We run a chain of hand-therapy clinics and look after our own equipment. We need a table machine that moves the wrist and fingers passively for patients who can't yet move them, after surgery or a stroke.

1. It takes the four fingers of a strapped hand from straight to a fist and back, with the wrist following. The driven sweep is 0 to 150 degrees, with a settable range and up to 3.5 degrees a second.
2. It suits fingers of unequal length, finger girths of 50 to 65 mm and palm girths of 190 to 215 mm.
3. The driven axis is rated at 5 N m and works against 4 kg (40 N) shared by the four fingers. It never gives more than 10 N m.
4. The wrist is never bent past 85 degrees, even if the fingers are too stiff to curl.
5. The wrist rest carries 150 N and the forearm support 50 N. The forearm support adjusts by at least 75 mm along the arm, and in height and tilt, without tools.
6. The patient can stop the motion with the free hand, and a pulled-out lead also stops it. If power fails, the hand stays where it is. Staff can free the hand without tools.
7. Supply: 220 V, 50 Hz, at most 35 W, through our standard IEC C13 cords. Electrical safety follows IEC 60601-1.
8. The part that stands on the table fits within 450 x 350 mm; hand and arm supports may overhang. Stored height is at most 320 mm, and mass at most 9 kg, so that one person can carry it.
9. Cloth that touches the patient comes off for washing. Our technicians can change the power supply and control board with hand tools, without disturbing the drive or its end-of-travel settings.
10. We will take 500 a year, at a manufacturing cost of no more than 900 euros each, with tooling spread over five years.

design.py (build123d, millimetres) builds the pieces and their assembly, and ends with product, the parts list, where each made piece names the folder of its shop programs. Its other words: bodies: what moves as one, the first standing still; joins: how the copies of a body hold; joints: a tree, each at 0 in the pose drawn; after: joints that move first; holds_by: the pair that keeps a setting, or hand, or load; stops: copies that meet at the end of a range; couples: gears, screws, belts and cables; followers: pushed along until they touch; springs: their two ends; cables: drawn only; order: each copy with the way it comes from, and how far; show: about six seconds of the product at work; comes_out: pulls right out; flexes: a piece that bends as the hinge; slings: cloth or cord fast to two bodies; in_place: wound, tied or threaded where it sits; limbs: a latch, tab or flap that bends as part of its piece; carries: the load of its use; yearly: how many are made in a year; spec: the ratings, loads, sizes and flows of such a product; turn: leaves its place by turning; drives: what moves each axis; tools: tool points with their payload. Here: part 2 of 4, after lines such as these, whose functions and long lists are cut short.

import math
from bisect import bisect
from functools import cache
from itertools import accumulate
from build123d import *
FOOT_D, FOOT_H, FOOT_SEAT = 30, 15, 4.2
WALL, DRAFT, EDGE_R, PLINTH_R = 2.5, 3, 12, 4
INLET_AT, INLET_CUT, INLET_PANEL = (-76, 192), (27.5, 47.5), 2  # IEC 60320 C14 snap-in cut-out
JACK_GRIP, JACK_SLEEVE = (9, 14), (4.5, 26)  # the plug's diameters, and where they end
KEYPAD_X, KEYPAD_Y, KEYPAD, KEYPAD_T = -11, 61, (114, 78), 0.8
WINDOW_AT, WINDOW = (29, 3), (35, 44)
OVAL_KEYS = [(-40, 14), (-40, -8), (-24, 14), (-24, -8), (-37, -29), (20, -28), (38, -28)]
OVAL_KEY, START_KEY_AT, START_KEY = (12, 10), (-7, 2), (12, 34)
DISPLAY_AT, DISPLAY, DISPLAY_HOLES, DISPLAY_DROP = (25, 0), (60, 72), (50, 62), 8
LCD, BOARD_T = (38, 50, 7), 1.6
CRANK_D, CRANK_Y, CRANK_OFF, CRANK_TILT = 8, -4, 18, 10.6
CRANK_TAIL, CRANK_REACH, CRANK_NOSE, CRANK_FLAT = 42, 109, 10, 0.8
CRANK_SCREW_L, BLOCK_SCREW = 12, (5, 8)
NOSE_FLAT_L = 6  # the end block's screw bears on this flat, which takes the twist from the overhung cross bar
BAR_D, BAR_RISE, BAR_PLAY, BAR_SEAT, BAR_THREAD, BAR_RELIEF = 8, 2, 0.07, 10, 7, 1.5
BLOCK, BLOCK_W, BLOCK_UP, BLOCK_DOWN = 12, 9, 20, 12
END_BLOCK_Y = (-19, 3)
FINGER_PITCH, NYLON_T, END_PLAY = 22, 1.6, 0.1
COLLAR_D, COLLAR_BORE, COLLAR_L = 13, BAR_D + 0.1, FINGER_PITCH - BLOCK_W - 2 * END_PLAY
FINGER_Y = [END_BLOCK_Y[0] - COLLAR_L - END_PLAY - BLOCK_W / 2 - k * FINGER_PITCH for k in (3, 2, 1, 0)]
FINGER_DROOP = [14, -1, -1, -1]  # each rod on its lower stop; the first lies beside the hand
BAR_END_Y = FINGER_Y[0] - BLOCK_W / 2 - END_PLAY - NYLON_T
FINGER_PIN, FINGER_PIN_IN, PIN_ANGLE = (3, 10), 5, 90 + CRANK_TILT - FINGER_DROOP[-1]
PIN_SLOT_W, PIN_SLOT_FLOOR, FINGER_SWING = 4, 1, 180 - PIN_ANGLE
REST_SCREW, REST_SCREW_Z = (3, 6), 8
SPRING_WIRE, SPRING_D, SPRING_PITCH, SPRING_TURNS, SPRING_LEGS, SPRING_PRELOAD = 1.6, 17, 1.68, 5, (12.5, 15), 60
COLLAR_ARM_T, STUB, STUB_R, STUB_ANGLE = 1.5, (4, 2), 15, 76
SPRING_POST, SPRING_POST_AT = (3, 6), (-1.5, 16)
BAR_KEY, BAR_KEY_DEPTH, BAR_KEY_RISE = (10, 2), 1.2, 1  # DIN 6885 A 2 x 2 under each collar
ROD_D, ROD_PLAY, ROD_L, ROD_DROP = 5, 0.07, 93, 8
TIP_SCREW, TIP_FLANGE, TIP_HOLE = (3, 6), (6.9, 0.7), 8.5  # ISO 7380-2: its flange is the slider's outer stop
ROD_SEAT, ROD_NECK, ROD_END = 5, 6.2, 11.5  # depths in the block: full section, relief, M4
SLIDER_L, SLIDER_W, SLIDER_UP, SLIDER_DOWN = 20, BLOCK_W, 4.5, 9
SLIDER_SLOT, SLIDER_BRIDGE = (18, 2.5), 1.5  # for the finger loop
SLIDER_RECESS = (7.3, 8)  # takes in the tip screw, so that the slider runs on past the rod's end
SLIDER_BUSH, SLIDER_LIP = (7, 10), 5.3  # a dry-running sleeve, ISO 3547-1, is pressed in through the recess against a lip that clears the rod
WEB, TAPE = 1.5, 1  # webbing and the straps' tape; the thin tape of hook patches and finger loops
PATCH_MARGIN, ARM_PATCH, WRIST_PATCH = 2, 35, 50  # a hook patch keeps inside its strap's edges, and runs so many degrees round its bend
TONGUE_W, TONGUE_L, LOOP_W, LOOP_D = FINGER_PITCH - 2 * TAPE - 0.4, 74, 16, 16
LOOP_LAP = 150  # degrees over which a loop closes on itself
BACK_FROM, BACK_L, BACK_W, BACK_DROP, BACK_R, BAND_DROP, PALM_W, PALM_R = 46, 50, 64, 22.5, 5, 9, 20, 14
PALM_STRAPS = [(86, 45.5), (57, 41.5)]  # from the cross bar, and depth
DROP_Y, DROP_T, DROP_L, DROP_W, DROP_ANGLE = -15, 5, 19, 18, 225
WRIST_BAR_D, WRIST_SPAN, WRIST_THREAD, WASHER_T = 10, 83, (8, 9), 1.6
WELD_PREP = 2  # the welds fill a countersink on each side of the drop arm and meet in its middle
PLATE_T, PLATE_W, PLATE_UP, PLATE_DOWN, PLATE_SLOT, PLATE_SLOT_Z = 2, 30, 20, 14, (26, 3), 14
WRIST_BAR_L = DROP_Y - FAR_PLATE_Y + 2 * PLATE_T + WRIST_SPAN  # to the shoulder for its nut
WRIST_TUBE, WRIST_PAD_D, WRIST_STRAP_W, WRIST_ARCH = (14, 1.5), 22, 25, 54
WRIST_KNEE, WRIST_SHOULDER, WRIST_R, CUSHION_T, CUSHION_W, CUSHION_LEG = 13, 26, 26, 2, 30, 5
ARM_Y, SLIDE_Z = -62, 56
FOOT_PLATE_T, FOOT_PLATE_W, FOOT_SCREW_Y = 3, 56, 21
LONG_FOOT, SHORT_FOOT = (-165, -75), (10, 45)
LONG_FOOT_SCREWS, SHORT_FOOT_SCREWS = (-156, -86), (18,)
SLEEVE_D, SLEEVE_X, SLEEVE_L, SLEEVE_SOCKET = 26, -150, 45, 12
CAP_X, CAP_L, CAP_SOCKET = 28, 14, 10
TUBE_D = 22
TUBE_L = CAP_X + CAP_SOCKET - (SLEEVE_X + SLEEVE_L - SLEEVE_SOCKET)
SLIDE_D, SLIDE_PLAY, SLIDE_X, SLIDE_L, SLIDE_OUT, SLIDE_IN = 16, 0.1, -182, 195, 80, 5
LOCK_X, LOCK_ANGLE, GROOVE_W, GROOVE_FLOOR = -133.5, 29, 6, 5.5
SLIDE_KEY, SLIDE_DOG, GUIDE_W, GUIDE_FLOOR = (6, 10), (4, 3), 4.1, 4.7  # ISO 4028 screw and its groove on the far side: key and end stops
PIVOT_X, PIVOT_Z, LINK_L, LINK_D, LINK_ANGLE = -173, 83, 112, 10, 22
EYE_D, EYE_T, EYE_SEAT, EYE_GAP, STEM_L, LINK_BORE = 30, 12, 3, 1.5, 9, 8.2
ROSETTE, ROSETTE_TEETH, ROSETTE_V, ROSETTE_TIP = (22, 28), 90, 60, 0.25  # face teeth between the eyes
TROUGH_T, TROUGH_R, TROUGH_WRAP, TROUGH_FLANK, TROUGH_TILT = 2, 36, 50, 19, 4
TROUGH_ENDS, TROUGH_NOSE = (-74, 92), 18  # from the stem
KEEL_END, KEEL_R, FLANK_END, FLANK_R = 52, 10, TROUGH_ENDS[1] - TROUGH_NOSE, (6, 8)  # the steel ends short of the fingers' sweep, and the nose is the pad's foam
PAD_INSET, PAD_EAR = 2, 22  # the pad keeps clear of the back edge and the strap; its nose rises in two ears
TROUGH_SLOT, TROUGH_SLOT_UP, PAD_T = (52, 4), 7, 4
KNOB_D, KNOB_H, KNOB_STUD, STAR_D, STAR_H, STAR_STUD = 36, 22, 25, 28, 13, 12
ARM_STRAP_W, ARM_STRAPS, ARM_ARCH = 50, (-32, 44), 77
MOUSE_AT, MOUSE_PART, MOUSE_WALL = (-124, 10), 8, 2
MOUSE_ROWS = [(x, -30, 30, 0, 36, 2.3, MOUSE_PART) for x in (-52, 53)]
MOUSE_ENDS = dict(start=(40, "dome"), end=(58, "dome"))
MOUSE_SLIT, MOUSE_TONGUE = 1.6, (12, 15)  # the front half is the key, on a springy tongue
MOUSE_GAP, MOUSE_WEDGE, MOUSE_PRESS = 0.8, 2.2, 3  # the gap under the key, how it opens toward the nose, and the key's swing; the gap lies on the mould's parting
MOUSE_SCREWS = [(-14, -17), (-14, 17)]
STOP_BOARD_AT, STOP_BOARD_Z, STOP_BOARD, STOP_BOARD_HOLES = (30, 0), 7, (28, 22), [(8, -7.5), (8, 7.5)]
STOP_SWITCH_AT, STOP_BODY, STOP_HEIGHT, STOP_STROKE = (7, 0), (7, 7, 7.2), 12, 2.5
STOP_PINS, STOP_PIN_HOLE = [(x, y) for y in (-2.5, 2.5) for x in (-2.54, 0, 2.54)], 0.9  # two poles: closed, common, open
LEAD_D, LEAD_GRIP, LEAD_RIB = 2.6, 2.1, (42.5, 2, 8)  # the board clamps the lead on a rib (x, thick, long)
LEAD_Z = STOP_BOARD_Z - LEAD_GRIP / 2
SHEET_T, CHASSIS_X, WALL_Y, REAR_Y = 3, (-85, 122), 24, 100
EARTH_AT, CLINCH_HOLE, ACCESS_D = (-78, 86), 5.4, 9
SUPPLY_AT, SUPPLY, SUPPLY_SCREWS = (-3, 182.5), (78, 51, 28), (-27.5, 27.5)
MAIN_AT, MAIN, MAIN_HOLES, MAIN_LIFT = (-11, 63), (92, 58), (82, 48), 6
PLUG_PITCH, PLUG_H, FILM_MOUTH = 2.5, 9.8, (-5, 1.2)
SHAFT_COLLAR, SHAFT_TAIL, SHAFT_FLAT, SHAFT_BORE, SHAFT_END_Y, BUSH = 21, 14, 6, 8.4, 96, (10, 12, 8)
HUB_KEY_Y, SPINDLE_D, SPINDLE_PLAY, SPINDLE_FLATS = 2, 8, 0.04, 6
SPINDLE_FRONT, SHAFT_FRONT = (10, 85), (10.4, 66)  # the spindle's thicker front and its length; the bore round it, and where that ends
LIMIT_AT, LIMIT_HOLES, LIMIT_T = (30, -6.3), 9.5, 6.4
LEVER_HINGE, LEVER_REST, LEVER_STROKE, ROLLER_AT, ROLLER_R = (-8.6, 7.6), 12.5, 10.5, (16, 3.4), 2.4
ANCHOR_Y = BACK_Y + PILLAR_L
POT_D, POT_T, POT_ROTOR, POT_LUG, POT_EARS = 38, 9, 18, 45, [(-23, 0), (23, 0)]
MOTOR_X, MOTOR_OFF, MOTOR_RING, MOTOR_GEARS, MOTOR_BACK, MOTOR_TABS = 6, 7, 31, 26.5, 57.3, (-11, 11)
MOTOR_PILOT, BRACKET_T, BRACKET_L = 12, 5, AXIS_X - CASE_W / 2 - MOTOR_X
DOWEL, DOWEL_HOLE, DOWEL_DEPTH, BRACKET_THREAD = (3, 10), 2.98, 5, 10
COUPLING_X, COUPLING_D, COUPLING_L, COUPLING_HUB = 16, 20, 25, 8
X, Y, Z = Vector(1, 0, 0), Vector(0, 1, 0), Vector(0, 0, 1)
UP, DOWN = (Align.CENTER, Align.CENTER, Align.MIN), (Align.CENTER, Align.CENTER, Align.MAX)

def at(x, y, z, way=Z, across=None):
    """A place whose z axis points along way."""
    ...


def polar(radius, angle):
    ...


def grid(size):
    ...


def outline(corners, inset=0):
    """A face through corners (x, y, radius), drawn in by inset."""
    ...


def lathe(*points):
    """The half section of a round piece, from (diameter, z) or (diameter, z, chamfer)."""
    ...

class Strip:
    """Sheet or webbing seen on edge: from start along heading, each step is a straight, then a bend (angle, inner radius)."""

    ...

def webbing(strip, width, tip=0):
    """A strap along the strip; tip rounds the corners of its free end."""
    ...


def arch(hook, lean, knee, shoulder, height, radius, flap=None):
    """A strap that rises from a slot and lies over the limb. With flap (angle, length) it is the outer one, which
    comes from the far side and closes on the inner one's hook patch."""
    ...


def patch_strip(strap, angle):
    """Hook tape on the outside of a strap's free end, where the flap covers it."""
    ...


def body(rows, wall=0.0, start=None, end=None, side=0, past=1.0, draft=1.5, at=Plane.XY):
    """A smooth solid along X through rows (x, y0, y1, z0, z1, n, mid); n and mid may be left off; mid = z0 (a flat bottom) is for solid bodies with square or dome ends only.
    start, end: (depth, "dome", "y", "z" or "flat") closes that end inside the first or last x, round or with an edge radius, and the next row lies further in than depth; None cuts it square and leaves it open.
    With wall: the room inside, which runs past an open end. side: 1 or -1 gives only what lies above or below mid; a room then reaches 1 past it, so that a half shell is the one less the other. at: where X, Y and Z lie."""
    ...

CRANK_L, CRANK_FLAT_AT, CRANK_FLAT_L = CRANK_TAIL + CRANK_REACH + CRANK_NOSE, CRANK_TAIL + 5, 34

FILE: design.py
def make_crank_rod():  # z from the tail; the flat lets the reach be set
    with BuildPart() as rod:
        Cylinder(CRANK_D / 2, CRANK_L, align=UP)
        chamfer(rod.edges().filter_by(GeomType.CIRCLE), 0.5)
        with Locations((CRANK_D / 2 - CRANK_FLAT, 0, CRANK_FLAT_AT)):
            Box(2, CRANK_D, CRANK_FLAT_L, align=(Align.MIN, Align.CENTER, Align.CENTER), mode=Mode.SUBTRACT)
        with Locations((CRANK_FLAT - CRANK_D / 2, 0, CRANK_TAIL + CRANK_REACH)):
            Box(2, CRANK_D, NOSE_FLAT_L, align=(Align.MAX, Align.CENTER, Align.CENTER), mode=Mode.SUBTRACT)
    return rod.part


BAR_FLAT_AT, BAR_FLAT_L = 5, 6
BAR_SCREW_Y = END_BLOCK_Y[0] + BAR_SEAT - BAR_FLAT_AT


def make_end_block():  # about the cross bar: x along the crank, y along the bar
    with BuildPart() as block:
        with Locations((0, END_BLOCK_Y[0], -BLOCK_DOWN)):
            Box(BLOCK, END_BLOCK_Y[1] - END_BLOCK_Y[0], BLOCK_UP + BLOCK_DOWN, align=(Align.CENTER, Align.MIN, Align.MIN))
        with Locations(at(0, CRANK_Y, -BAR_RISE, X)):
            Hole(CRANK_D / 2 + 0.05)
        with Locations(at(0, END_BLOCK_Y[0], 0, Y)):
            Cylinder(BAR_D / 2, BAR_SEAT, align=UP, mode=Mode.SUBTRACT)
        with Locations((0, BAR_SCREW_Y, 0)):
            Cylinder(2.5, BLOCK_UP, align=UP, mode=Mode.SUBTRACT)  # M5, onto the bar's flat
        with Locations((0, CRANK_Y, -BAR_RISE)):
            Cylinder(BLOCK_SCREW[0] / 2, BLOCK_DOWN, align=DOWN, mode=Mode.SUBTRACT)  # M5, onto the crank's flat
    return block.part


BAR_L = END_BLOCK_Y[0] + BAR_SEAT - BAR_END_Y
BAR_KEY_FLOOR, KEY_FROM_BLOCK = BAR_D / 2 - BAR_KEY_DEPTH, FINGER_PITCH / 2
BAR_STATIONS = [(END_BLOCK_Y[0] + BAR_SEAT - y, droop - FINGER_DROOP[-1]) for y, droop in zip(FINGER_Y, FINGER_DROOP)]  # each pin's place, and its turn from the flat


def make_cross_bar():  # z from its seat in the end block
    d = BAR_D - BAR_PLAY
    with BuildPart() as bar:
        revolve(lathe((0, 0), (d, 0, 0.5), (d, BAR_L), (4.6, BAR_L), (4.6, BAR_L + BAR_RELIEF), (6, BAR_L + BAR_RELIEF), (6, BAR_L + BAR_THREAD, 0.6), (0, BAR_L + BAR_THREAD)), Axis.Z)
        with Locations((BAR_D / 2 - CRANK_FLAT, 0, BAR_FLAT_AT)):
            Box(2, BAR_D, BAR_FLAT_L, align=(Align.MIN, Align.CENTER, Align.CENTER), mode=Mode.SUBTRACT)
        with BuildSketch(*[Rot(0, 0, turn) * at(BAR_KEY_FLOOR, 0, z - KEY_FROM_BLOCK, X, Z) for z, turn in BAR_STATIONS]):
            SlotOverall(*BAR_KEY)
        extrude(amount=BAR_KEY[1], mode=Mode.SUBTRACT)
        with Locations(*[Rot(0, 0, turn) * at(BAR_D / 2 - FINGER_PIN_IN, 0, z, X) for z, turn in BAR_STATIONS]):
            Cylinder(DOWEL_HOLE / 2, BAR_D, align=UP, mode=Mode.SUBTRACT)
    return bar.part


PIN_SLOT_Z = (PIN_SLOT_W - FINGER_PIN[0]) / 2  # middle of the slot's round end, which the pin meets when it lies level


def make_finger_block():
    with BuildPart() as block:
        with Locations((0, 0, -BLOCK_DOWN)):
            Box(BLOCK, BLOCK_W, BLOCK_UP + BLOCK_DOWN, align=UP)
        with Locations(at(0, 0, 0, Y)):
            Hole(BAR_D / 2)
        with BuildSketch(Plane((PIN_SLOT_FLOOR, 0, PIN_SLOT_Z), Z, -X)):  # for the bar's pin
            SlotCenterPoint((BLOCK_UP / 2, 0), (0, 0), PIN_SLOT_W)
        extrude(amount=BLOCK, mode=Mode.SUBTRACT)
        with Locations(at(-BLOCK / 2, 0, -ROD_DROP, -X)):
            CounterBoreHole(2, ROD_D / 2, ROD_SEAT)  # M4 behind the rod's seat
        with Locations(at(0, 0, REST_SCREW_Z, X)):
            Cylinder(REST_SCREW[0] / 2, BLOCK, align=UP, mode=Mode.SUBTRACT)  # M3
        with Locations(at(SPRING_POST_AT[0], 0, SPRING_POST_AT[1], Y)):
            Cylinder(DOWEL_HOLE / 2, BLOCK_W, align=UP, mode=Mode.SUBTRACT)
    return block.part


STUB_AT = polar(STUB_R, STUB_ANGLE - PIN_ANGLE)


def collar_arm():
    """It runs from the boss to the stub."""
    flank = math.degrees(math.acos((COLLAR_D - STUB[0]) / 2 / STUB_R))
    boss, stub = ([Vector(x, 0) + Vector(*polar(d / 2, side * flank)) for side in (1, -1)] for x, d in ((0, COLLAR_D), (STUB_R, STUB[0])))
    with BuildSketch(Plane.XY.rotated((0, 0, STUB_ANGLE - PIN_ANGLE)), mode=Mode.PRIVATE) as arm:
        with BuildLine():
            ThreePointArc(boss[0], (-COLLAR_D / 2, 0), boss[1])
            Line(boss[1], stub[1])
            ThreePointArc(stub[1], (STUB_R + STUB[0] / 2, 0), stub[0])
            Line(stub[0], boss[0])
        make_face()
    return arm.sketch.face()


def make_collar():  # z toward its block, the keyway on +x; the boss is the spring's arbor
    with BuildPart() as collar:
        Cylinder(COLLAR_D / 2, COLLAR_L, align=UP)
        extrude(collar_arm(), COLLAR_ARM_T, dir=Z)
        with Locations((*STUB_AT, COLLAR_ARM_T)):
            Cylinder(STUB[0] / 2, STUB[1], align=UP)
        with Locations((0, 0, COLLAR_L)):
            CounterSinkHole(COLLAR_BORE / 2, COLLAR_BORE / 2 + 0.3, counter_sink_angle=90)
        Box(COLLAR_BORE / 2 + BAR_KEY_RISE, BAR_KEY[1] + 0.03, COLLAR_L, align=(Align.MIN, Align.CENTER, Align.MIN), mode=Mode.SUBTRACT)
    return collar.part


def leg_turn(radius, d):
    """The angle from a post to where the spring's leg, which lies against it, leaves the coil."""
    return math.degrees(math.acos((SPRING_D + SPRING_WIRE + d) / 2 / radius))


SPRING_FROM = STUB_ANGLE - leg_turn(STUB_R, STUB[0])
SPRING_TO = math.degrees(math.atan2(*SPRING_POST_AT[::-1])) + leg_turn(math.hypot(*SPRING_POST_AT), SPRING_POST[0])
SPRING_WRAP = 360 * SPRING_TURNS + (SPRING_FROM - SPRING_TO) % 360
SPRING_L = SPRING_PITCH * SPRING_WRAP / 360


@cache
def spring_path():
    """From the tip of the fixed leg round the coil, in half turns, to the tip of the moving one."""
    halves = math.ceil(SPRING_WRAP / 180)
    half = Edge.make_helix(SPRING_PITCH, SPRING_L / halves, SPRING_D / 2, lefthand=True)
    coil = [Location((0, 0, k * SPRING_L / halves), -k * SPRING_WRAP / halves) * half for k in range(halves)]
    start, end = coil[0] @ 0, coil[-1] @ 1
    return Wire([Edge.make_line(start + Y * SPRING_LEGS[0], start), *coil, Edge.make_line(end, end + Vector(*polar(SPRING_LEGS[1], -90 - SPRING_WRAP)))])


def make_finger_spring():  # left-handed, so the rising rod winds it tighter: 3.8 N mm a degree
    with BuildPart() as spring:
        with BuildSketch(Plane(spring_path() @ 0, z_dir=spring_path() % 0)):
            Circle(SPRING_WIRE / 2)
        sweep(path=spring_path(), is_frenet=True)
    return spring.part


def make_finger_rod():  # z from the block's face
    d = ROD_D - ROD_PLAY
    with BuildPart() as rod:
        revolve(lathe((0, -ROD_END), (4, -ROD_END, 0.5), (4, -ROD_NECK), (3.1, -ROD_NECK), (3.1, -ROD_SEAT), (d, -ROD_SEAT), (d, ROD_L, 0.3), (0, ROD_L)), Axis.Z)
        with Locations((0, 0, ROD_L)):
            Cylinder(TIP_SCREW[0] / 2, TIP_HOLE, align=DOWN, mode=Mode.SUBTRACT)  # M3
    return rod.part


SLIDER_SLOT_Z = SLIDER_BRIDGE + SLIDER_SLOT[1] / 2 - SLIDER_DOWN


def make_slider():
    with BuildPart() as slider:
        with Locations((0, 0, -SLIDER_DOWN)):
            Box(SLIDER_L, SLIDER_W, SLIDER_UP + SLIDER_DOWN, align=UP)
        with Locations(at(-SLIDER_L / 2, 0, 0, -X)):
            CounterBoreHole(SLIDER_LIP / 2, SLIDER_RECESS[0] / 2, SLIDER_RECESS[1])
            Cylinder(SLIDER_BUSH[0] / 2, SLIDER_RECESS[1] + SLIDER_BUSH[1], align=DOWN, mode=Mode.SUBTRACT)
        with BuildSketch(Plane.XZ), Locations((0, SLIDER_SLOT_Z)):
            SlotOverall(*SLIDER_SLOT)
        extrude(amount=SLIDER_W, both=True, mode=Mode.SUBTRACT)
    return slider.part


# ---------------------------------------------------------------- harness


TONGUE = [(SLIDER_L / 2 - x, side * TONGUE_W / 2, 3) for x, side in ((TONGUE_L, -1), (0, -1), (0, 1), (TONGUE_L, 1))]


def make_finger_tongue():  # elastic tape, sewn to the harness by its last 10 mm only
    with BuildPart() as tongue:
        extrude(outline(TONGUE), WEB, dir=-Z)
    return tongue.part


def loop_strip():
    """From the tongue's underside: the tape goes through the slider's slot, round the finger and on over itself, its loops inward. It fits girths of 45 to 75."""
    over = TAPE + 0.1
    radius = (TONGUE_W - over) / 2
    side = SLIDER_BRIDGE + LOOP_D - radius
    steps = [(3, -180, radius), (side, -90, WEB), (TONGUE_W - 2 * WEB, -90, WEB), (side, -LOOP_LAP, radius + over), (1, 0, 0)]
    return Strip(TAPE, ((TONGUE_W + TAPE) / 2 - over, radius - LOOP_D + 3), -90, steps)


def make_finger_loop():
    return webbing(loop_strip(), LOOP_W)


BACK_Y0 = FINGER_Y[0] + TONGUE_W / 2 + BACK_W / 2  # middle of the harness


def back_strip(layer=0, drop=BACK_DROP):
    u, top = (BACK_W - WEB) / 2 + layer * WEB, (layer - 0.5) * WEB
    return Strip.through(WEB, [(u, -drop, 0), (u, top, BACK_R + layer * WEB), (-u, top, BACK_R + layer * WEB), (-u, -drop, 0)])


def make_harness_back():
    return webbing(back_strip(), BACK_L)


def make_harness_band():  # doubles the back where the tongues are sewn on; its edge is the seam along each side
    return webbing(back_strip(1, BAND_DROP), BACK_L)


def palm_strip(depth, flap=False):
    """A strap of hook tape, its smooth back to the hand, comes from one side, and a flap of loop tape from the other closes over it.
    Each pair laps by 75 or more and fits girths of 170 to 240."""
    u, end = (BACK_W - 3 * WEB) / 2, -BACK_DROP - 2
    start, far, low, radius = (u, -u - WEB, -depth, PALM_R) if flap else (-u, u - WEB, WEB - depth, PALM_R - WEB)
    return Strip.through(WEB, [(start, -8, 0), (start, low, radius), (far, low, radius), (far, end, 0)])


def make_palm_strap():
    return webbing(palm_strip(PALM_STRAPS[0][1]), PALM_W)


def make_palm_flap():
    return webbing(palm_strip(PALM_STRAPS[0][1], flap=True), PALM_W)


def make_knuckle_strap():
    return webbing(palm_strip(PALM_STRAPS[1][1]), PALM_W)


def make_knuckle_flap():
    return webbing(palm_strip(PALM_STRAPS[1][1], flap=True), PALM_W)


# ---------------------------------------------------------------- wrist rest

SPINDLE_L = ANCHOR_Y - DROP_Y + DROP_T


def make_spindle():  # stands still inside the output shaft
    d, end = SPINDLE_D - SPINDLE_PLAY, SPINDLE_L + SHEET_T - 0.3
    front, long = SPINDLE_FRONT[0] - SPINDLE_PLAY, SPINDLE_FRONT[1]
    with BuildPart() as spindle:
        revolve(lathe((0, 0), (front, 0, 0.3), (front, long, 0.3), (d, long), (d, end, 0.3), (0, end)), Axis.Z)
        with Locations(*[(0, side * (SPINDLE_FLATS / 2 + 1), SPINDLE_L) for side in (-1, 1)]):
            Box(SPINDLE_D, 2, SHEET_T, align=UP, mode=Mode.SUBTRACT)
        with Locations((0, 0, end)):
            Cylinder(2, 13, align=DOWN, mode=Mode.SUBTRACT)  # M4
    return spindle.part


def make_drop_arm():  # spindle and wrist bar are welded in from both sides, right through, and dressed
    with BuildPart() as arm:
        with BuildSketch():
            SlotCenterPoint((DROP_L / 2, 0), (0, 0), DROP_W)
        extrude(amount=DROP_T)
        with Locations((0, 0), (DROP_L, 0)), Locations((0, 0, DROP_T), at(0, 0, 0, -Z)):
            CounterSinkHole(WRIST_BAR_D / 2, WRIST_BAR_D / 2 + WELD_PREP, counter_sink_angle=90)
    return arm.part


def make_wrist_bar():
    d, end, relief = WRIST_THREAD[0], WRIST_BAR_L + WRIST_THREAD[1], WRIST_BAR_L + BAR_RELIEF
    with BuildPart() as bar:
        revolve(lathe((0, 0), (WRIST_BAR_D, 0, 0.3), (WRIST_BAR_D, WRIST_BAR_L), (d - 2, WRIST_BAR_L), (d - 2, relief), (d, relief), (d, end, 0.7), (0, end)), Axis.Z)
    return bar.part


def make_strap_plate():
    w = PLATE_W / 2
    with BuildPart() as plate:
        with BuildSketch():
            add(outline([(-w, -PLATE_DOWN, w - 2), (w, -PLATE_DOWN, w - 2), (w, PLATE_UP, 2), (-w, PLATE_UP, 2)]))
            Circle(WRIST_BAR_D / 2 + 0.15, mode=Mode.SUBTRACT)
            with Locations((0, PLATE_SLOT_Z)):
                RectangleRounded(*PLATE_SLOT, 0.5, mode=Mode.SUBTRACT)
        extrude(amount=PLATE_T)
    return plate.part


def tube(d, bore, length):
    with BuildPart() as piece:
        Cylinder(d / 2, length, align=UP)
        Hole(bore / 2)
    return piece.part


def make_wrist_tube():
    return tube(WRIST_TUBE[0], WRIST_TUBE[0] - 2 * WRIST_TUBE[1], WRIST_SPAN)


def make_wrist_pad():
    return tube(WRIST_PAD_D, WRIST_TUBE[0], WRIST_SPAN - 1)


HOOK_BITE = math.sqrt(WEB**2 - 1)  # a hook's centre beyond the edge of its slot, in 2 mm sheet
WRIST_HOOK = (WRIST_SPAN / 2 + PLATE_T / 2 + 1.5 * WEB, PLATE_SLOT_Z + PLATE_SLOT[1] / 2 + HOOK_BITE)


def wrist_strip(flap=None):
    return arch(WRIST_HOOK, 90, WRIST_KNEE, WRIST_SHOULDER, WRIST_ARCH, WRIST_R, flap)


def make_wrist_strap():
    return webbing(wrist_strip(), WRIST_STRAP_W)


def make_wrist_hook_patch():
    return webbing(patch_strip(wrist_strip(), WRIST_PATCH), WRIST_STRAP_W - PATCH_MARGIN)


WRIST_FLAP, WRIST_TIP = (90, 9), 3


def make_wrist_flap():
    return webbing(wrist_strip(WRIST_FLAP), WRIST_STRAP_W, WRIST_TIP)


def cushion_strip():
    """It lines the top of the wrist strap."""
    slope = math.degrees(math.atan2(WRIST_ARCH - WRIST_HOOK[1] - WRIST_KNEE, WRIST_HOOK[0] - WRIST_SHOULDER))
    flat, radius = WRIST_SHOULDER - (WRIST_R + WEB / 2) * math.tan(math.radians(slope / 2)), WRIST_R - CUSHION_T
    start = Vector(-flat, WRIST_ARCH - WEB / 2 - WRIST_R) + Vector(*polar(radius + CUSHION_T / 2, 90 + slope)) - Vector(*polar(CUSHION_LEG, slope))
    return Strip(CUSHION_T, tuple(start), slope, [(CUSHION_LEG, -slope, radius), (2 * flat, -slope, radius), (CUSHION_LEG, 0, 0)])


def make_wrist_cushion():
    return webbing(cushion_strip(), CUSHION_W)


# ---------------------------------------------------------------- forearm support


def foot_plate(ends, screws):
    with BuildPart() as plate:
        with BuildSketch():
            with Locations((sum(ends) / 2, 0)):
                RectangleRounded(ends[1] - ends[0], FOOT_PLATE_W, 2)
            with Locations(*[(x, side * FOOT_SCREW_Y) for x in screws for side in (-1, 1)]):
                Circle(2.75, mode=Mode.SUBTRACT)
        extrude(amount=FOOT_PLATE_T)
    return plate.part


def make_long_foot():
    return foot_plate(LONG_FOOT, LONG_FOOT_SCREWS)


def make_short_foot():
    return foot_plate(SHORT_FOOT, SHORT_FOOT_SCREWS)


SOCKET_D, GUIDE_TURN = TUBE_D + 0.1, LOCK_ANGLE - 180  # the key's place round the slide, from the lock's


def make_guide_sleeve():
    with BuildPart() as sleeve:
        revolve(lathe((SLIDE_D, 0, 0.5), (SLEEVE_D, 0, 0.8), (SLEEVE_D, SLEEVE_L, 0.8), (SOCKET_D, SLEEVE_L), (SOCKET_D, SLEEVE_L - SLEEVE_SOCKET), (SLIDE_D, SLEEVE_L - SLEEVE_SOCKET)), Axis.Z)
        with Locations(at(0, 0, LOCK_X - SLEEVE_X, X)):
            Cylinder(2.5, SLEEVE_D, align=UP, mode=Mode.SUBTRACT)  # M5
        with Locations(Rot(0, 0, GUIDE_TURN) * at(0, 0, LOCK_X - SLEEVE_X, X)):
            Cylinder(SLIDE_KEY[0] / 2, SLEEVE_D, align=UP, mode=Mode.SUBTRACT)  # M6
    return sleeve.part


def make_slide_tube():  # reamed in line with the sleeve, so the rod is guided to its inner end
    return tube(TUBE_D, SLIDE_D, TUBE_L)


def make_end_cap():
    with BuildPart() as cap:
        revolve(lathe((SOCKET_D, 0), (SLEEVE_D, 0, 0.8), (SLEEVE_D, CAP_L, 0.8), (4, CAP_L), (4, CAP_SOCKET), (SOCKET_D, CAP_SOCKET)), Axis.Z)  # drains the plating bath
    return cap.part


GROOVE_ENDS = (LOCK_X - SLIDE_X - SLIDE_IN, LOCK_X - SLIDE_X + SLIDE_OUT)
GROOVES = [(0, GROOVE_FLOOR, GROOVE_W, 1), (GUIDE_TURN, GUIDE_FLOOR, GUIDE_W, 0)]  # the lock's and the key's: turn, floor, width, run-on past the stops
STEM_SEAT = PIVOT_Z - EYE_D / 2 + EYE_SEAT - STEM_L - SLIDE_Z  # from the slide's axis


def make_slide_rod():  # the lock's groove faces +x
    with BuildPart() as rod:
        Cylinder((SLIDE_D - SLIDE_PLAY) / 2, SLIDE_L, align=UP)
        chamfer(rod.edges().filter_by(GeomType.CIRCLE), 0.8)
        for turn, floor, wide, past in GROOVES:
            with BuildSketch(Rot(0, 0, turn) * at(floor, 0, sum(GROOVE_ENDS) / 2, X, Z)):
                SlotCenterToCenter(SLIDE_IN + SLIDE_OUT + 2 * past, wide)
            extrude(amount=SLIDE_D, mode=Mode.SUBTRACT)
        with Locations(Rot(0, 0, LOCK_ANGLE - 90) * at(STEM_SEAT, 0, PIVOT_X - SLIDE_X, X)):
            Cylinder(LINK_D / 2, SLIDE_D, align=UP, mode=Mode.SUBTRACT)
    return rod.part

ROSETTE_PITCH, ROSETTE_Z = 360 / ROSETTE_TEETH, (EYE_T + EYE_GAP) / 2
ROSETTE_TOP, ROSETTE_RUN = ROSETTE_Z + ROSETTE_TIP, (ROSETTE[0] / 2 - 1, ROSETTE[1] / 2 + 1)
ROSETTE_SLOPE = math.tan(math.radians(ROSETTE_PITCH / 2)) / math.tan(math.radians(ROSETTE_V / 2)) / 2  # roots and tips meet on the axis


def eye(bore, turn):
    """Its teeth are on +z, the first groove at turn from the seat."""
    (inner, outer), half, wide = ROSETTE, EYE_T / 2, math.tan(math.radians(ROSETTE_PITCH / 2))
    vees = [Wire.make_polygon([Vector(1, y, z * ROSETTE_SLOPE) * r for y, z in ((0, -1), (wide, 1), (-wide, 1))]) for r in ROSETTE_RUN]
    with BuildPart() as disc:
        revolve(lathe((bore, -half), (EYE_D, -half, 0.6), (EYE_D, half, 0.6), (outer, half), (outer, ROSETTE_TOP), (inner, ROSETTE_TOP), (inner, half), (bore, half)), Axis.Z)
        with Locations((0, 0, ROSETTE_Z)), PolarLocations(0, ROSETTE_TEETH, turn):
            add(Solid.make_loft(vees, ruled=True), mode=Mode.SUBTRACT)
        with Locations(at(EYE_D / 2 - EYE_SEAT, 0, 0, X)):
            Cylinder(LINK_D / 2, EYE_SEAT, align=UP, mode=Mode.SUBTRACT)
    return disc.part


def make_tapped_eye():
    return eye(8, 0)  # M8


def make_link_eye():
    return eye(LINK_BORE, ROSETTE_PITCH / 2)


def pin(d, length, edge=0):
    with BuildPart() as piece:
        Cylinder(d / 2, length, align=UP)
        if edge:
            chamfer(piece.edges().filter_by(GeomType.CIRCLE), edge)
    return piece.part


LINK_ROD_L = LINK_L - EYE_D + 2 * EYE_SEAT


def make_stem():
    return pin(LINK_D, STEM_L)


def make_link_rod():
    return pin(LINK_D, LINK_ROD_L)


def trough_strip(t=TROUGH_T, radius=TROUGH_R, flank=TROUGH_FLANK):
    """About the centre of the trough's curve."""
    start = Vector(*polar(radius + t / 2, 270 - TROUGH_WRAP)) - Vector(*polar(flank, -TROUGH_WRAP))
    return Strip(t, tuple(start), -TROUGH_WRAP, [(flank, 2 * TROUGH_WRAP, radius), (flank, 0, 0)])


TROUGH_SIDE = [(TROUGH_ENDS[0], 0, 0), (FLANK_END, 0, FLANK_R[0]), (FLANK_END, TROUGH_FLANK, FLANK_R[1]), (TROUGH_ENDS[0], TROUGH_FLANK, FLANK_R[1])]
PAD_ENDS, EAR_FROM = (TROUGH_ENDS[0] + PAD_INSET, TROUGH_ENDS[1]), ARM_STRAPS[1] + ARM_STRAP_W / 2 + PAD_INSET
PAD_SIDE = [(PAD_ENDS[0], 0, 0), (PAD_ENDS[1], 0, 0), (EAR_FROM, PAD_EAR, 3), (EAR_FROM, PAD_T, 1), (PAD_ENDS[0], PAD_T, 0)]


def flank_plane(radius):
    """The plane of the trough's flank, at this radius of its curve: x along the forearm, y up the flank, z inward."""
    return Plane(polar(radius, TROUGH_WRAP - 90), Z, polar(1, TROUGH_WRAP + 90))


def keel(radius, t, start, end):
    """The section that is swept from the trough's middle to its flank."""
    return Rot(0, 0, -90) * lathe((2 * radius, start), (2 * (radius + t), start), (2 * (radius + t), end), (2 * radius, end))


def make_trough():  # z along the forearm, from the stem
    with BuildPart() as trough:
        with BuildSketch(flank_plane(TROUGH_R + TROUGH_T)):
            add(outline(TROUGH_SIDE))
            with Locations(*[(x, TROUGH_SLOT_UP) for x in ARM_STRAPS]):
                RectangleRounded(*TROUGH_SLOT, 1, mode=Mode.SUBTRACT)
        extrude(amount=TROUGH_T)
        revolve(keel(TROUGH_R, TROUGH_T, TROUGH_ENDS[0], KEEL_END + KEEL_R + 2), Axis.Z, TROUGH_WRAP)
        with BuildSketch(flank_plane(TROUGH_R + 2 * TROUGH_T)), Locations((KEEL_END, 0)):  # the notch between the flanks' ends
            RectangleRounded(4 * KEEL_R, 2 * TROUGH_R, KEEL_R, align=(Align.MIN, Align.MAX))
        extrude(amount=TROUGH_R, mode=Mode.SUBTRACT)
        mirror(about=Plane.YZ)
        with Locations(at(0, -TROUGH_R, 0, Y)):
            Cylinder(LINK_D / 2 + 0.1, 4 * TROUGH_T, mode=Mode.SUBTRACT)  # the stem is welded in
    return trough.part


def pad_strip():
    return trough_strip(PAD_T, TROUGH_R - PAD_T, PAD_EAR)


def make_trough_pad():  # its ears cover the ends of the steel flanks
    with BuildPart() as pad:
        with BuildSketch(flank_plane(TROUGH_R)):
            add(outline(PAD_SIDE))
        extrude(amount=PAD_T)
        revolve(keel(TROUGH_R - PAD_T, PAD_T, *PAD_ENDS), Axis.Z, TROUGH_WRAP)
        mirror(about=Plane.YZ)
    return pad.part


def arm_strip(flap=None):
    hook = Vector(*polar(TROUGH_R + TROUGH_T / 2 + 1.5 * WEB, TROUGH_WRAP - 90)) + Vector(*polar(TROUGH_SLOT_UP + TROUGH_SLOT[1] / 2 + HOOK_BITE, TROUGH_WRAP))
    return arch((hook.X, hook.Y), TROUGH_WRAP, 13, 36, ARM_ARCH - TROUGH_R - TROUGH_T, 33, flap)


SHORT_FLAP, LONG_FLAP, ARM_TIP = (36, 7), (90, 15), 6


def make_arm_strap():
    return webbing(arm_strip(), ARM_STRAP_W)


def make_arm_hook_patch():
    return webbing(patch_strip(arm_strip(), ARM_PATCH), ARM_STRAP_W - PATCH_MARGIN)


def make_short_flap():
    return webbing(arm_strip(SHORT_FLAP), ARM_STRAP_W, ARM_TIP)


def make_long_flap():
    return webbing(arm_strip(LONG_FLAP), ARM_STRAP_W, ARM_TIP)


# ---------------------------------------------------------------- hand switch

PUSHER_AT = (STOP_BOARD_AT[0] + STOP_SWITCH_AT[0], 0, STOP_BOARD_Z + BOARD_T + STOP_HEIGHT)
MOUSE_CUP = 21  # height of the tray's screw cups


@cache
def mouse(wall=0):
    return body(MOUSE_ROWS, wall, side=1, **MOUSE_ENDS)


def mouse_posts():
    """What stands inside the top: two screw bosses and the key's pusher."""
    with BuildPart(mode=Mode.PRIVATE) as posts:
        with Locations(*[(x, y, MOUSE_CUP) for x, y in MOUSE_SCREWS]):
            Cone(2.8, 3.1, 20, align=UP)
            Cone(1.15, 1.05, 8.5, align=UP, mode=Mode.SUBTRACT)
        with Locations(PUSHER_AT):
            Cone(1.3, 1.8, 30, align=UP)
        add(mouse(MOUSE_WALL / 2), mode=Mode.INTERSECT)
    return posts.part.solids()


def key_gap():
    """The wedge under the key, which shuts when it is pressed."""
    root, far = -MOUSE_SLIT / 2, 100
    with BuildPart(mode=Mode.PRIVATE) as gap:
        with BuildSketch(Plane.XZ), Locations((root, MOUSE_PART)):
            Polygon((0, -1), (far, -1), (far, MOUSE_GAP + far * math.tan(math.radians(MOUSE_WEDGE))), (0, MOUSE_GAP), align=None)
        extrude(amount=far, both=True)
    return gap.part


def mouse_slit():
    """The gap round the key."""
    long, wide = MOUSE_TONGUE
    with BuildPart(mode=Mode.PRIVATE) as slit:
        with BuildSketch(Plane.XY.offset(MOUSE_PART - 1)):
            Rectangle(MOUSE_SLIT, 70, align=(Align.MAX, Align.CENTER))
            Rectangle(long, wide + 2 * MOUSE_SLIT, align=(Align.MAX, Align.CENTER))
            Rectangle(long, wide, align=(Align.MAX, Align.CENTER), mode=Mode.SUBTRACT)
        extrude(amount=32, taper=0.7)
        add(key_gap())
    return slit.part.solids()


def make_switch_top():
    with BuildPart() as top:
        add(mouse())
        add(mouse(MOUSE_WALL), mode=Mode.SUBTRACT, clean=False)
        add(mouse_posts(), clean=False)
        add(mouse_slit(), mode=Mode.SUBTRACT, clean=False)
    return top.part


@cache
def tray_body(wall=0):
    """The tray's outer body under the top's rim, or with wall the room in it."""
    edge = mouse().faces().sort_by(Axis.Z)[0].outer_wire()
    size, middle = edge.bounding_box().size, edge.bounding_box().center()

    def ring(inset, z):
        fx, fy = 1 - 2 * inset / size.X, 1 - 2 * inset / size.Y
        return edge.transform_geometry(Matrix([[fx, 0, 0, middle.X * (1 - fx)], [0, fy, 0, 0], [0, 0, 1, z - MOUSE_PART], [0, 0, 0, 1]]))

    return Solid.make_loft([ring(wall + 2 - wall / 4, wall), ring(wall, MOUSE_PART)], ruled=True)


def make_switch_tray():
    with BuildPart() as tray:
        add(tray_body())
        add(tray_body(MOUSE_WALL), mode=Mode.SUBTRACT)
        with Locations(*MOUSE_SCREWS):
            Cone(5.3, 5, MOUSE_CUP, align=UP)
            Cone(3.45, 3.15, MOUSE_CUP - MOUSE_WALL, align=UP, mode=Mode.SUBTRACT)
            Hole(1.6)
        with Locations(*[(STOP_BOARD_AT[0] + x, STOP_BOARD_AT[1] + y, 1) for x, y in STOP_BOARD_HOLES]):
            Cone(2.5, 2.3, STOP_BOARD_Z - 1, align=UP)
            with Locations((0, 0, 0.5)):
                Cylinder(0.85, STOP_BOARD_Z, align=UP, mode=Mode.SUBTRACT)
        with Locations((LEAD_RIB[0], 0, 1)):
            Box(*LEAD_RIB[1:], STOP_BOARD_Z - LEAD_GRIP - 1, align=UP)
        with BuildSketch(Plane.XY.offset(LEAD_Z - LEAD_D / 2)), Locations((MOUSE_ROWS[-1][0], 0)):  # the lead's way out
            Rectangle(9, LEAD_D + 0.1)
        extrude(amount=MOUSE_PART, taper=-DRAFT, mode=Mode.SUBTRACT)
    return tray.part


# ---------------------------------------------------------------- boards


BOARDS, BOARD_R = {"main": (MAIN, grid(MAIN_HOLES), 3.2), "display": (DISPLAY, grid(DISPLAY_HOLES), 3.2), "switch": (STOP_BOARD, STOP_BOARD_HOLES, 2.4)}, 2


def board(size, holes, d):
    with BuildPart() as pcb:
        with BuildSketch():
            RectangleRounded(*size, BOARD_R)
            with Locations(*holes):
                Circle(d / 2, mode=Mode.SUBTRACT)
        extrude(amount=BOARD_T)
    return pcb.part


def make_main_board():
    return board(*BOARDS["main"])


def make_display_board():
    return board(*BOARDS["display"])


def make_switch_board():
    with BuildPart() as pcb:
        add(board(*BOARDS["switch"]))
        with Locations(STOP_SWITCH_AT), Locations(*STOP_PINS):
            Hole(STOP_PIN_HOLE / 2)
    return pcb.part


# ---------------------------------------------------------------- standard parts

HEADS = {  # diameter, height, socket across flats
    "ISO4762": {3: (5.5, 3, 2.5), 4: (7, 4, 3), 5: (8.5, 5, 4), 8: (13, 8, 6)},
    "ISO7380": {3: (5.7, 1.65, 2), 4: (7.6, 2.2, 2.5), 5: (9.5, 2.75, 3), 8: (14, 4.4, 5)},
    "ISO7045": {2: (4, 1.6, 0), 3: (5.6, 2.4, 0), 4: (8, 3.1, 0)},
    "TAPPING": {2.2: (4.2, 1.8, 0), 2.9: (5.5, 2.4, 0), 3.5: (6.6, 2.9, 0)},
}


def hexagon(across, z, length, mode=Mode.ADD, turn=0):
    extrude(Face(Wire.make_polygon([(*polar(across / math.sqrt(3), 60 * k + turn), z) for k in range(6)])), length, dir=Z, mode=mode)


@cache
def screw(kind, d, length):
    head, high, socket = HEADS[kind][d]
    tip = [(0.2 * d, -length), (d, 0.8 * d - length)] if kind == "TAPPING" else [(d, -length, min(0.12 * d, 0.6))]
    crown = {"ISO4762": [(head, high, 0.1 * high)], "ISO7380": [(head, 0.15 * high), (0.9 * head, 0.4 * high), (0.68 * head, 0.75 * high), (0.42 * head, high)]}
    with BuildPart() as part:
        revolve(lathe((0, -length), *tip, (d, 0), (head, 0), *crown.get(kind, [(head, 0.5 * high), (0.85 * head, 0.8 * high), (0.6 * head, high)]), (0, high)), Axis.Z)
        if socket:
            hexagon(socket, 0.45 * high, high, Mode.SUBTRACT)
        else:
            with Locations((0, 0, high)), PolarLocations(0, 2, angular_range=180):
                Box(0.55 * head, 0.13 * head, high, mode=Mode.SUBTRACT)
    return part.part


def countersunk_screw(d, length):
    with BuildPart() as part:
        revolve(lathe((0, -length), (d, -length, 0.1 * d), (d, -0.62 * d), (2.24 * d, 0), (0, 0)), Axis.Z)
        hexagon(2 * d / 3, -0.44 * d, d, Mode.SUBTRACT)
    return part.part


def set_screw(d, length):
    with BuildPart() as part:
        revolve(lathe((0, -length), (d, -length, 0.12 * d), (d, 0), (0, 0)), Axis.Z)
        hexagon(d / 2, -0.6 * d, d, Mode.SUBTRACT)
    return part.part


def make_tip_screw():
    with BuildPart() as part:
        add(screw("ISO7380", *TIP_SCREW))
        with BuildSketch():
            Circle(TIP_FLANGE[0] / 2)
        extrude(amount=TIP_FLANGE[1])
        fillet(part.edges().filter_by(GeomType.CIRCLE).sort_by(SortBy.RADIUS)[-2:].sort_by(Axis.Z)[-1], 0.4)
    return part.part


def make_slider_bush():  # as pressed in, its lead-in at -z; free, it is 0.05 to 0.1 larger than its seat
    d, long = SLIDER_BUSH
    with BuildPart() as bush:
        revolve(lathe((ROD_D, -long), (d, -long, 0.5), (d, 0), (ROD_D, 0)), Axis.Z)
    return bush.part


def make_slide_key():  # stands on its dog point
    (d, long), (dog, reach) = SLIDE_KEY, SLIDE_DOG
    with BuildPart() as part:
        revolve(lathe((0, 0), (dog, 0, 0.2), (dog, reach), (d, reach, 0.6), (d, long, 0.6), (0, long)), Axis.Z)
        hexagon(d / 2, long - 3.5, 4, Mode.SUBTRACT)
    return part.part


def nut(d, across, high, dome=0):
    with BuildPart() as part:
        revolve(lathe((0, 0), (across, 0), (1.16 * across, 0.12 * high), (1.16 * across, 0.88 * high), (across, high), (0, high)), Axis.Z)
        hexagon(across, 0, high, Mode.INTERSECT)
        if dome:
            with Locations((0, 0, high)):
                Cylinder(0.475 * across, dome - high, align=UP)
            fillet(part.edges().sort_by(Axis.Z)[-1], 0.46 * across)
        Cylinder(d / 2, 1.2 * d if dome else high, align=UP, mode=Mode.SUBTRACT)
    return part.part


def bearing_rings(size, shoulder):
    bore, outside, wide = size
    with BuildPart() as outer:
        seal, lip = shoulder + 0.2, outside - 0.27 * (outside - bore)
        revolve(lathe((seal, 0.3), (lip, 0.3), (lip, 0), (outside, 0, 0.3), (outside, wide, 0.3), (lip, wide), (lip, wide - 0.3), (seal, wide - 0.3)), Axis.Z)
    return tube(shoulder, bore, wide), outer.part


def make_circlip():  # sprung into its groove
    with BuildPart() as ring:
        with BuildSketch():
            Circle(11.5)
            with Locations((0, -0.5)):
                Circle(9.5, mode=Mode.SUBTRACT)
            with Locations((-4.5, -8.4), (4.5, -8.4)):
                Circle(2)
                Circle(1, mode=Mode.SUBTRACT)
            Circle(11.5, mode=Mode.INTERSECT)
            Rectangle(5.1, 12, align=(Align.CENTER, Align.MAX), mode=Mode.SUBTRACT)
        extrude(amount=1)
    return ring.part


def parallel_key(size, edge):
    with BuildPart() as key:
        with BuildSketch():
            SlotOverall(*size)
        extrude(amount=size[1])
        chamfer(key.edges().group_by(Axis.Z)[0] + key.edges().group_by(Axis.Z)[-1], edge)
    return key.part


def standoff(d, across, length, stud=0):
    with BuildPart() as part:
        hexagon(across, 0, length, turn=30)
        if stud:
            revolve(lathe((0, -stud), (d, -stud, 0.4), (d, -1.05), (d - 0.9, -1.05), (d - 0.9, 0), (0, 0)), Axis.Z)
        with Locations((0, 0, length)):
            Cylinder(d / 2, stud or length, align=DOWN, mode=Mode.SUBTRACT)
    return part.part


def make_clinch_nut():
    with BuildPart() as part:
        revolve(lathe((4, -0.9), (CLINCH_HOLE, -0.9), (CLINCH_HOLE, 0), (7.9, 0), (7.9, 2), (4, 2)), Axis.Z)
    return part.part


def make_ring_terminal():  # the wire leaves along +x
    with BuildPart() as terminal:
        with BuildSketch():
            Circle(4)
            Rectangle(8, 2.8, align=(Align.MIN, Align.CENTER))
            Circle(2.15, mode=Mode.SUBTRACT)
        extrude(amount=0.75)
        with Locations(at(7, 0, 1.65, X)):
            Cylinder(2.15, 10, align=UP)
    return terminal.part


def make_foot():
    with BuildPart() as foot:
        revolve(lathe((5.3, 0), (FOOT_D, 0), (FOOT_D - 5, -FOOT_H), (11, -FOOT_H), (11, -FOOT_SEAT), (12.6, -FOOT_SEAT), (12.6, 1 - FOOT_SEAT), (5.3, 1 - FOOT_SEAT)), Axis.Z)
        fillet(foot.edges().group_by(Axis.Z)[0].sort_by(SortBy.RADIUS)[-1], 1.5)
    return foot.part


def make_foot_washer():  # moulded into the foot
    with BuildPart() as washer, Locations((0, 0, -FOOT_SEAT)):
        Cylinder(6.3, 1, align=UP)
        Hole(2.65)
    return washer.part


def make_wood_insert():
    with BuildPart() as insert:
        revolve(lathe((5, -10), (10, -10, 1.4), (10, 0), (5, 0)), Axis.Z)
        hexagon(5.2, -3.5, 4, Mode.SUBTRACT)
    return insert.part


def make_pivot_knob():  # seven lobes round a cap
    with BuildPart() as knob:
        with BuildSketch(Plane.XY.offset(KNOB_H - 12)):
            Circle(KNOB_D / 2)
            with PolarLocations(KNOB_D / 2 + 5, 7, 180):
                Circle(7, mode=Mode.SUBTRACT)
        extrude(amount=12)
        revolve(lathe((0, 0), (18, 0), (20, KNOB_H - 15), (KNOB_D, KNOB_H - 12), (KNOB_D, KNOB_H - 2.5), (KNOB_D - 7, KNOB_H), (0, KNOB_H)), Axis.Z, mode=Mode.INTERSECT)
        revolve(lathe((0, -KNOB_STUD), (8, -KNOB_STUD, 0.6), (8, 0), (18, 0), (20, KNOB_H - 15), (KNOB_D - 6, KNOB_H - 12), (0, KNOB_H - 12)), Axis.Z)
        revolve(lathe((18, KNOB_H - 1.2), (20, KNOB_H - 1.2), (21, KNOB_H), (17, KNOB_H)), Axis.Z, mode=Mode.SUBTRACT)
    return knob.part


def make_star_knob():
    with BuildPart() as knob:
        with BuildSketch(Plane.XY.offset(STAR_H - 8)) as star:
            Polygon(*[polar(STAR_D / 2 + 4 if k % 2 else 7.5, 36 * k + 36) for k in range(10)], align=None)
            fillet(star.vertices(), 2.4)
        extrude(amount=8)
        fillet(knob.faces().sort_by(Axis.Z)[-1].edges(), 1)
        revolve(lathe((0, -STAR_STUD), (5, -STAR_STUD, 0.5), (5, 0), (13, 0), (14, STAR_H - 8), (0, STAR_H - 8)), Axis.Z)
        revolve(lathe((11.5, STAR_H - 1), (13, STAR_H - 1), (13.5, STAR_H), (11, STAR_H)), Axis.Z, mode=Mode.SUBTRACT)
    return knob.part


# ---------------------------------------------------------------- bought units but for the keypad


def make_motor():  # the gearhead's face on z = 0, its middle at -y
    with BuildPart() as motor:
        can = lathe((0, 0), (37, 0), (37, -3), (36.4, -3), (36.4, 1 - MOTOR_GEARS), (37, 1 - MOTOR_GEARS), (37, -MOTOR_GEARS), (34.5, -MOTOR_GEARS), (34.5, -MOTOR_BACK, 1.5), (10, -MOTOR_BACK), (10, -MOTOR_BACK - 2.5), (0, -MOTOR_BACK - 2.5))
        revolve(Pos(0, -MOTOR_OFF) * can, Axis((0, -MOTOR_OFF, 0), Z))
        with Locations((0, -MOTOR_OFF)), PolarLocations(MOTOR_RING / 2, 6, 30):
            Cylinder(1.5, 7, mode=Mode.SUBTRACT)
        Cylinder(MOTOR_PILOT / 2 - 0.015, 6, align=UP)
        Cylinder(3.03, 12, mode=Mode.SUBTRACT)
        with Locations(*[(x, -MOTOR_OFF, -MOTOR_BACK) for x in MOTOR_TABS]):
            Box(0.5, 3, 6, align=DOWN)
    return motor.part


def make_motor_shaft():  # 6 mm D shaft, its flat to +x
    with BuildPart() as shaft:
        revolve(lathe((0, -5.9), (6, -5.9), (6, 21, 0.5), (0, 21)), Axis.Z)
        with Locations((2.5, 0, 9)):
            Box(2, 6, 12, align=(Align.MIN, Align.CENTER, Align.MIN), mode=Mode.SUBTRACT)
    return shaft.part


JAW_L = COUPLING_L - 2 * COUPLING_HUB - 0.5


def jaws(z, length, angles, span):
    for angle in angles:
        revolve(Rot(0, 0, angle - span / 2) * lathe((9, z), (COUPLING_D, z), (COUPLING_D, z + length), (9, z + length)), Axis.Z, span)


def coupling_hub(bore, angles):
    with BuildPart() as hub:
        add(tube(COUPLING_D, bore, COUPLING_HUB))
        jaws(COUPLING_HUB, JAW_L, angles, 50)
        with Locations(at(0, 0, COUPLING_HUB / 2, X)):
            Cylinder(2, COUPLING_D, align=UP, mode=Mode.SUBTRACT)  # M4
    return hub.part


def make_spider():
    with BuildPart() as spider:
        add(tube(9, 6.5, JAW_L + 0.5))
        jaws(0, JAW_L + 0.5, (45, 135, 225, 315), 40)
    return spider.part


POT_PINS = [(POT_D / 2 + 7, y, POT_T / 2) for y in (-2.5, 0, 2.5)]


def make_potentiometer():  # seats on its ears at z = POT_T
    with BuildPart() as pot:
        Cylinder(POT_D / 2, POT_T, align=UP)
        with BuildSketch(Plane.XY.offset(POT_T)):
            SlotCenterPoint((0, 0), POT_EARS[1], 8)
            with Locations(*POT_EARS):
                Circle(1.5, mode=Mode.SUBTRACT)  # M3, in moulded-in brass nuts
        extrude(amount=-4)
        Hole(POT_ROTOR / 2 + 0.05)
        with Locations(Rot(0, 0, POT_LUG)):
            with Locations((POT_D / 2, 0, POT_T / 2)):
                Box(5, 9, 5)
            with Locations(*POT_PINS):
                Box(5, 0.7, 0.7, align=(Align.MAX, Align.CENTER, Align.CENTER))
    return pot.part


def make_pot_rotor():
    with BuildPart() as rotor:
        with BuildSketch():
            Circle(POT_ROTOR / 2)
            with BuildSketch(mode=Mode.SUBTRACT):
                Circle(SHAFT_TAIL / 2)
                with Locations((SHAFT_FLAT + 0.02, 0)):
                    Rectangle(4, SHAFT_TAIL, align=(Align.MIN, Align.CENTER), mode=Mode.SUBTRACT)
        extrude(amount=POT_T - 0.5)
    return rotor.part


LIMIT_TAGS = (-8, 0.8, 8)  # common, open, closed


def make_limit_switch():  # lies on z = 0, the lever at +y
    with BuildPart() as case:
        with Locations((0, 2.2, LIMIT_T / 2)):
            Box(19.8, 10.2, LIMIT_T)
        chamfer(case.edges().filter_by(Axis.Z), 0.4)
        with GridLocations(LIMIT_HOLES, 0, 2, 1):
            Hole(1.175)
        with Locations((-2.5, 5.9, LIMIT_T / 2)):
            Box(2.9, 2.8, 2.1, mode=Mode.SUBTRACT)  # the plunger's guide
        with Locations((*LEVER_HINGE, LIMIT_T / 2)):
            Cylinder(0.65, 3.8, mode=Mode.SUBTRACT)
        with Locations(*[(x, -6.1, LIMIT_T / 2) for x in LIMIT_TAGS]):
            Box(0.5, 6.4, 3.2)
    return case.part


def make_limit_lever():  # about its hinge
    reach, rise = ROLLER_AT
    with BuildPart() as lever:
        Cylinder(0.6, 3.6)
        Box(reach, 0.3, 3.6, align=(Align.MIN, Align.CENTER, Align.CENTER))
        with Locations(*[(reach, rise / 2 + 0.3, side * 1.65) for side in (-1, 1)]):
            Box(2, rise + 0.9, 0.3)
        with Locations(ROLLER_AT):
            Cylinder(ROLLER_R, 3)
        with Locations(Rot(0, 0, -LEVER_REST) * at(6.1, -1.3, 0, Y)):
            Cylinder(1, 2.6, align=UP)  # plunger
    return lever.part


SUPPLY_ENDS = [(SUPPLY[0] / 2 - 7, -3.45 + 7.62 * k) for k in range(-2, 3)]  # +V, -V, earth, N, L


def make_power_supply():  # on its base, the terminals at +x
    long, wide, high = SUPPLY
    with BuildPart() as supply:
        Box(long, wide, 1.5, align=UP)
        with Locations((-7, 0)):
            Box(long - 14, wide, high, align=UP)
        with Locations((long / 2 - 8, SUPPLY_ENDS[2][1])):
            Box(12, 39.6, high - 13, align=UP)
            with GridLocations(0, 7.62, 1, 6):
                Box(12, 1.5, high - 5, align=UP)
        with Locations(*[(x, y, high - 13) for x, y in SUPPLY_ENDS]):
            Cylinder(2.7, 2.5, align=UP)
        with Locations((-7, 0, high)), GridLocations(8, 8, 6, 4):
            Cylinder(2.5, 2, mode=Mode.SUBTRACT)
        with Locations(*[(x, 0) for x in SUPPLY_SCREWS]):
            Cylinder(1.5, 2.5, align=UP, mode=Mode.SUBTRACT)  # M3; its maker allows no deeper screw
    return supply.part


INLET_PINS, INLET_POLES = [(-7, -15.5), (7, -15.5), (0, -11.5)], [(x, y) for y in (10.5, 17.5) for x in (-4, 4)]
ROCKER_AT, INLET_BACK, C14 = (0, 14, 2), 32, [(-12.3, -21.8), (12.3, -21.8), (12.3, -10.2), (7.3, -5.2), (-7.3, -5.2), (-12.3, -10.2)]
CORD_D, CORD_OUT = 6.4, (0, -46, 14)


def make_inlet():  # its flange seats on z = 0, the switch at +y
    with BuildPart() as inlet:
        with BuildSketch():
            RectangleRounded(31, 51.5, 2)
        extrude(amount=3)
        with BuildSketch():
            RectangleRounded(INLET_CUT[0] - 0.4, INLET_CUT[1] - 0.4, 2.3)
        extrude(amount=8 - INLET_BACK)
        with BuildSketch(Plane.XY.offset(3)):
            Polygon(*C14, align=None)
        extrude(amount=-16.5, mode=Mode.SUBTRACT)
        with Locations(*[(x, y, -14) for x, y in INLET_PINS]):
            Box(2, 4, 15.5, align=UP)
        with Locations(*[(x, y, -INLET_BACK) for x, y in INLET_PINS + INLET_POLES]):
            Box(0.8, 4.8, 9, align=UP)
        with Locations((0, ROCKER_AT[1], 3)):
            Box(19.2, 13, 18, mode=Mode.SUBTRACT)
        with BuildSketch(Plane.XZ):  # snaps
            for side in (-1, 1):
                Polygon(*[(side * (INLET_CUT[0] / 2 + x), -INLET_PANEL - z) for x, z in ((-0.5, 0.1), (1, 0.1), (-0.5, 7))][::side], align=None)
        extrude(amount=4, both=True)
        with BuildSketch(Plane.XY.offset(3)), Locations((0, 0.3)):  # fuse drawer
            Rectangle(24, 8)
            Rectangle(23, 7, mode=Mode.SUBTRACT)
        extrude(amount=-1.5, mode=Mode.SUBTRACT)
    return inlet.part


def make_rocker():
    with BuildPart() as rocker:
        with BuildSketch(Plane.XZ):
            Polygon((-8.8, 3.2), (-8.2, -3), (8.2, -3), (8.8, 3.2), (0, 1.8), align=None)
        extrude(amount=6.3, both=True)
    return rocker.part


def make_cord_connector():  # IEC 60320 C13, angled, where it sits in the inlet
    with BuildPart() as plug:
        with BuildSketch(Plane.XY.offset(3)):
            Polygon(*C14, align=None)
        extrude(amount=-16.5)
        with Locations(*[(x, y, -14) for x, y in INLET_PINS]):
            Box(1.96, 4, 16, align=UP, mode=Mode.SUBTRACT)  # its contacts grip the pins
        with BuildSketch(Plane.XY.offset(3)), Locations((0, -17)):
            RectangleRounded(27, 26, 5)
        extrude(amount=21, taper=3)
        with Locations(at(*CORD_OUT, Y)):
            Cone(4.2, 6.5, 20, align=UP)
    return plug.part


def make_mains_plug():  # three flat pins at +x, the cord at the origin
    with BuildPart() as plug:
        with BuildSketch():
            add(outline([(12, -8, 4), (42, -17, 4), (42, 17, 4), (12, 8, 4)]))
        extrude(amount=12, both=True)
        with Locations(at(0, 0, 0, X)):
            Cone(4.2, 6, 14, align=UP)
        with Locations((42, -7, -4), (42, 7, -4), (42, 0, 6)):
            Box(18, 1.5, 6.4, align=(Align.MIN, Align.CENTER, Align.CENTER))
    return plug.part


JACK_TAGS = [(2.8, 3.6), (0, -5.4)]  # tip, sleeve


def make_jack_socket():  # seats on the panel's inner face
    with BuildPart() as socket:
        with Locations((0, -0.75)):
            Box(9, 10.5, 10, align=DOWN)
        chamfer(socket.edges().filter_by(Axis.Z), 0.5)
        Cylinder(3, 4.5, align=UP)
        with Locations((0, 0, 4.5)):
            Cylinder(1.8, 14, align=DOWN, mode=Mode.SUBTRACT)
        with Locations(*[(x, y, -10) for x, y in JACK_TAGS + [(-2.8, 3.6)]]):
            Box(1.2, 0.3, 3.5, align=DOWN)
    return socket.part


def make_jack_plug():  # a straight grip that tapers into the lead's sleeve
    with BuildPart() as plug:
        revolve(lathe((0, -13.8), (3.6, -13.8, 0.8), (3.6, 0), (JACK_GRIP[0], 0, 0.8), JACK_GRIP, JACK_SLEEVE, (0, JACK_SLEEVE[1])), Axis.Z)
    return plug.part


def connector(poles):
    """A keyed header with its plug in, standing on the board."""
    long = (poles - 1) * PLUG_PITCH
    with BuildPart() as pair:
        Box(long + 4.9, 5.75, 7, align=UP)
        Box(long + 3.2, 4.1, PLUG_H, align=UP)
        with Locations((0, -2.4, 2)), GridLocations(long + 1.5, 0, 2, 1):
            Box(0.9, 1.6, PLUG_H - 2, align=UP)  # keys
    return pair.part


def make_film_socket():  # lies on the board; the film goes in from -y and a slider locks it
    mouth, high = FILM_MOUTH
    with BuildPart() as socket, Locations((0, mouth)):
        Box(14.9, 5.4, 2.6, align=(Align.CENTER, Align.MIN, Align.MIN))
        Box(16.9, 0.9, 2.6, align=(Align.CENTER, Align.MIN, Align.MIN))
        with Locations((0, 0, high)):
            Box(10.1, 8, 0.4, mode=Mode.SUBTRACT)
    return socket.part


def make_keypad():
    with BuildPart() as pad:
        with BuildSketch():
            RectangleRounded(*KEYPAD, 2)
            with Locations(WINDOW_AT):
                RectangleRounded(*WINDOW, 1.5, mode=Mode.SUBTRACT)
        extrude(amount=KEYPAD_T)
        with BuildSketch(Plane.XY.offset(KEYPAD_T)):
            with Locations(*OVAL_KEYS):
                Ellipse(OVAL_KEY[0] / 2, OVAL_KEY[1] / 2)
            with Locations(START_KEY_AT):
                SlotOverall(START_KEY[1], START_KEY[0], rotation=90)
        extrude(amount=0.5)
    return pad.part


def make_keypad_window():
    with BuildPart() as pane:
        with BuildSketch():
            RectangleRounded(*WINDOW, 1.5)
        extrude(amount=KEYPAD_T)
    return pane.part


def make_lcd():
    with BuildPart() as lcd:
        Box(*LCD, align=UP)
    return lcd.part


def make_stop_switch():  # stands on the board
    wide, _, high = STOP_BODY
    with BuildPart() as case:
        Box(*STOP_BODY, align=UP)
        chamfer(case.faces().sort_by(Axis.Z)[-1].edges(), 0.3)
        with Locations(*[(0, side * wide / 2, 0.4 * high) for side in (-1, 1)]):
            Box(0.4 * wide, 0.4, 1.4, mode=Mode.SUBTRACT)
        with Locations((0, 0, high)):
            Box(3.2, 3.2, 3, mode=Mode.SUBTRACT)
        with Locations((0, 0, high - 0.7)):
            Box(4.2, 4.2, STOP_STROKE + 1.2, align=DOWN, mode=Mode.SUBTRACT)
        with Locations(*[(x, y, -1.25) for x, y in STOP_PINS]):
            Box(0.6, 0.3, 4.5)
    return case.part
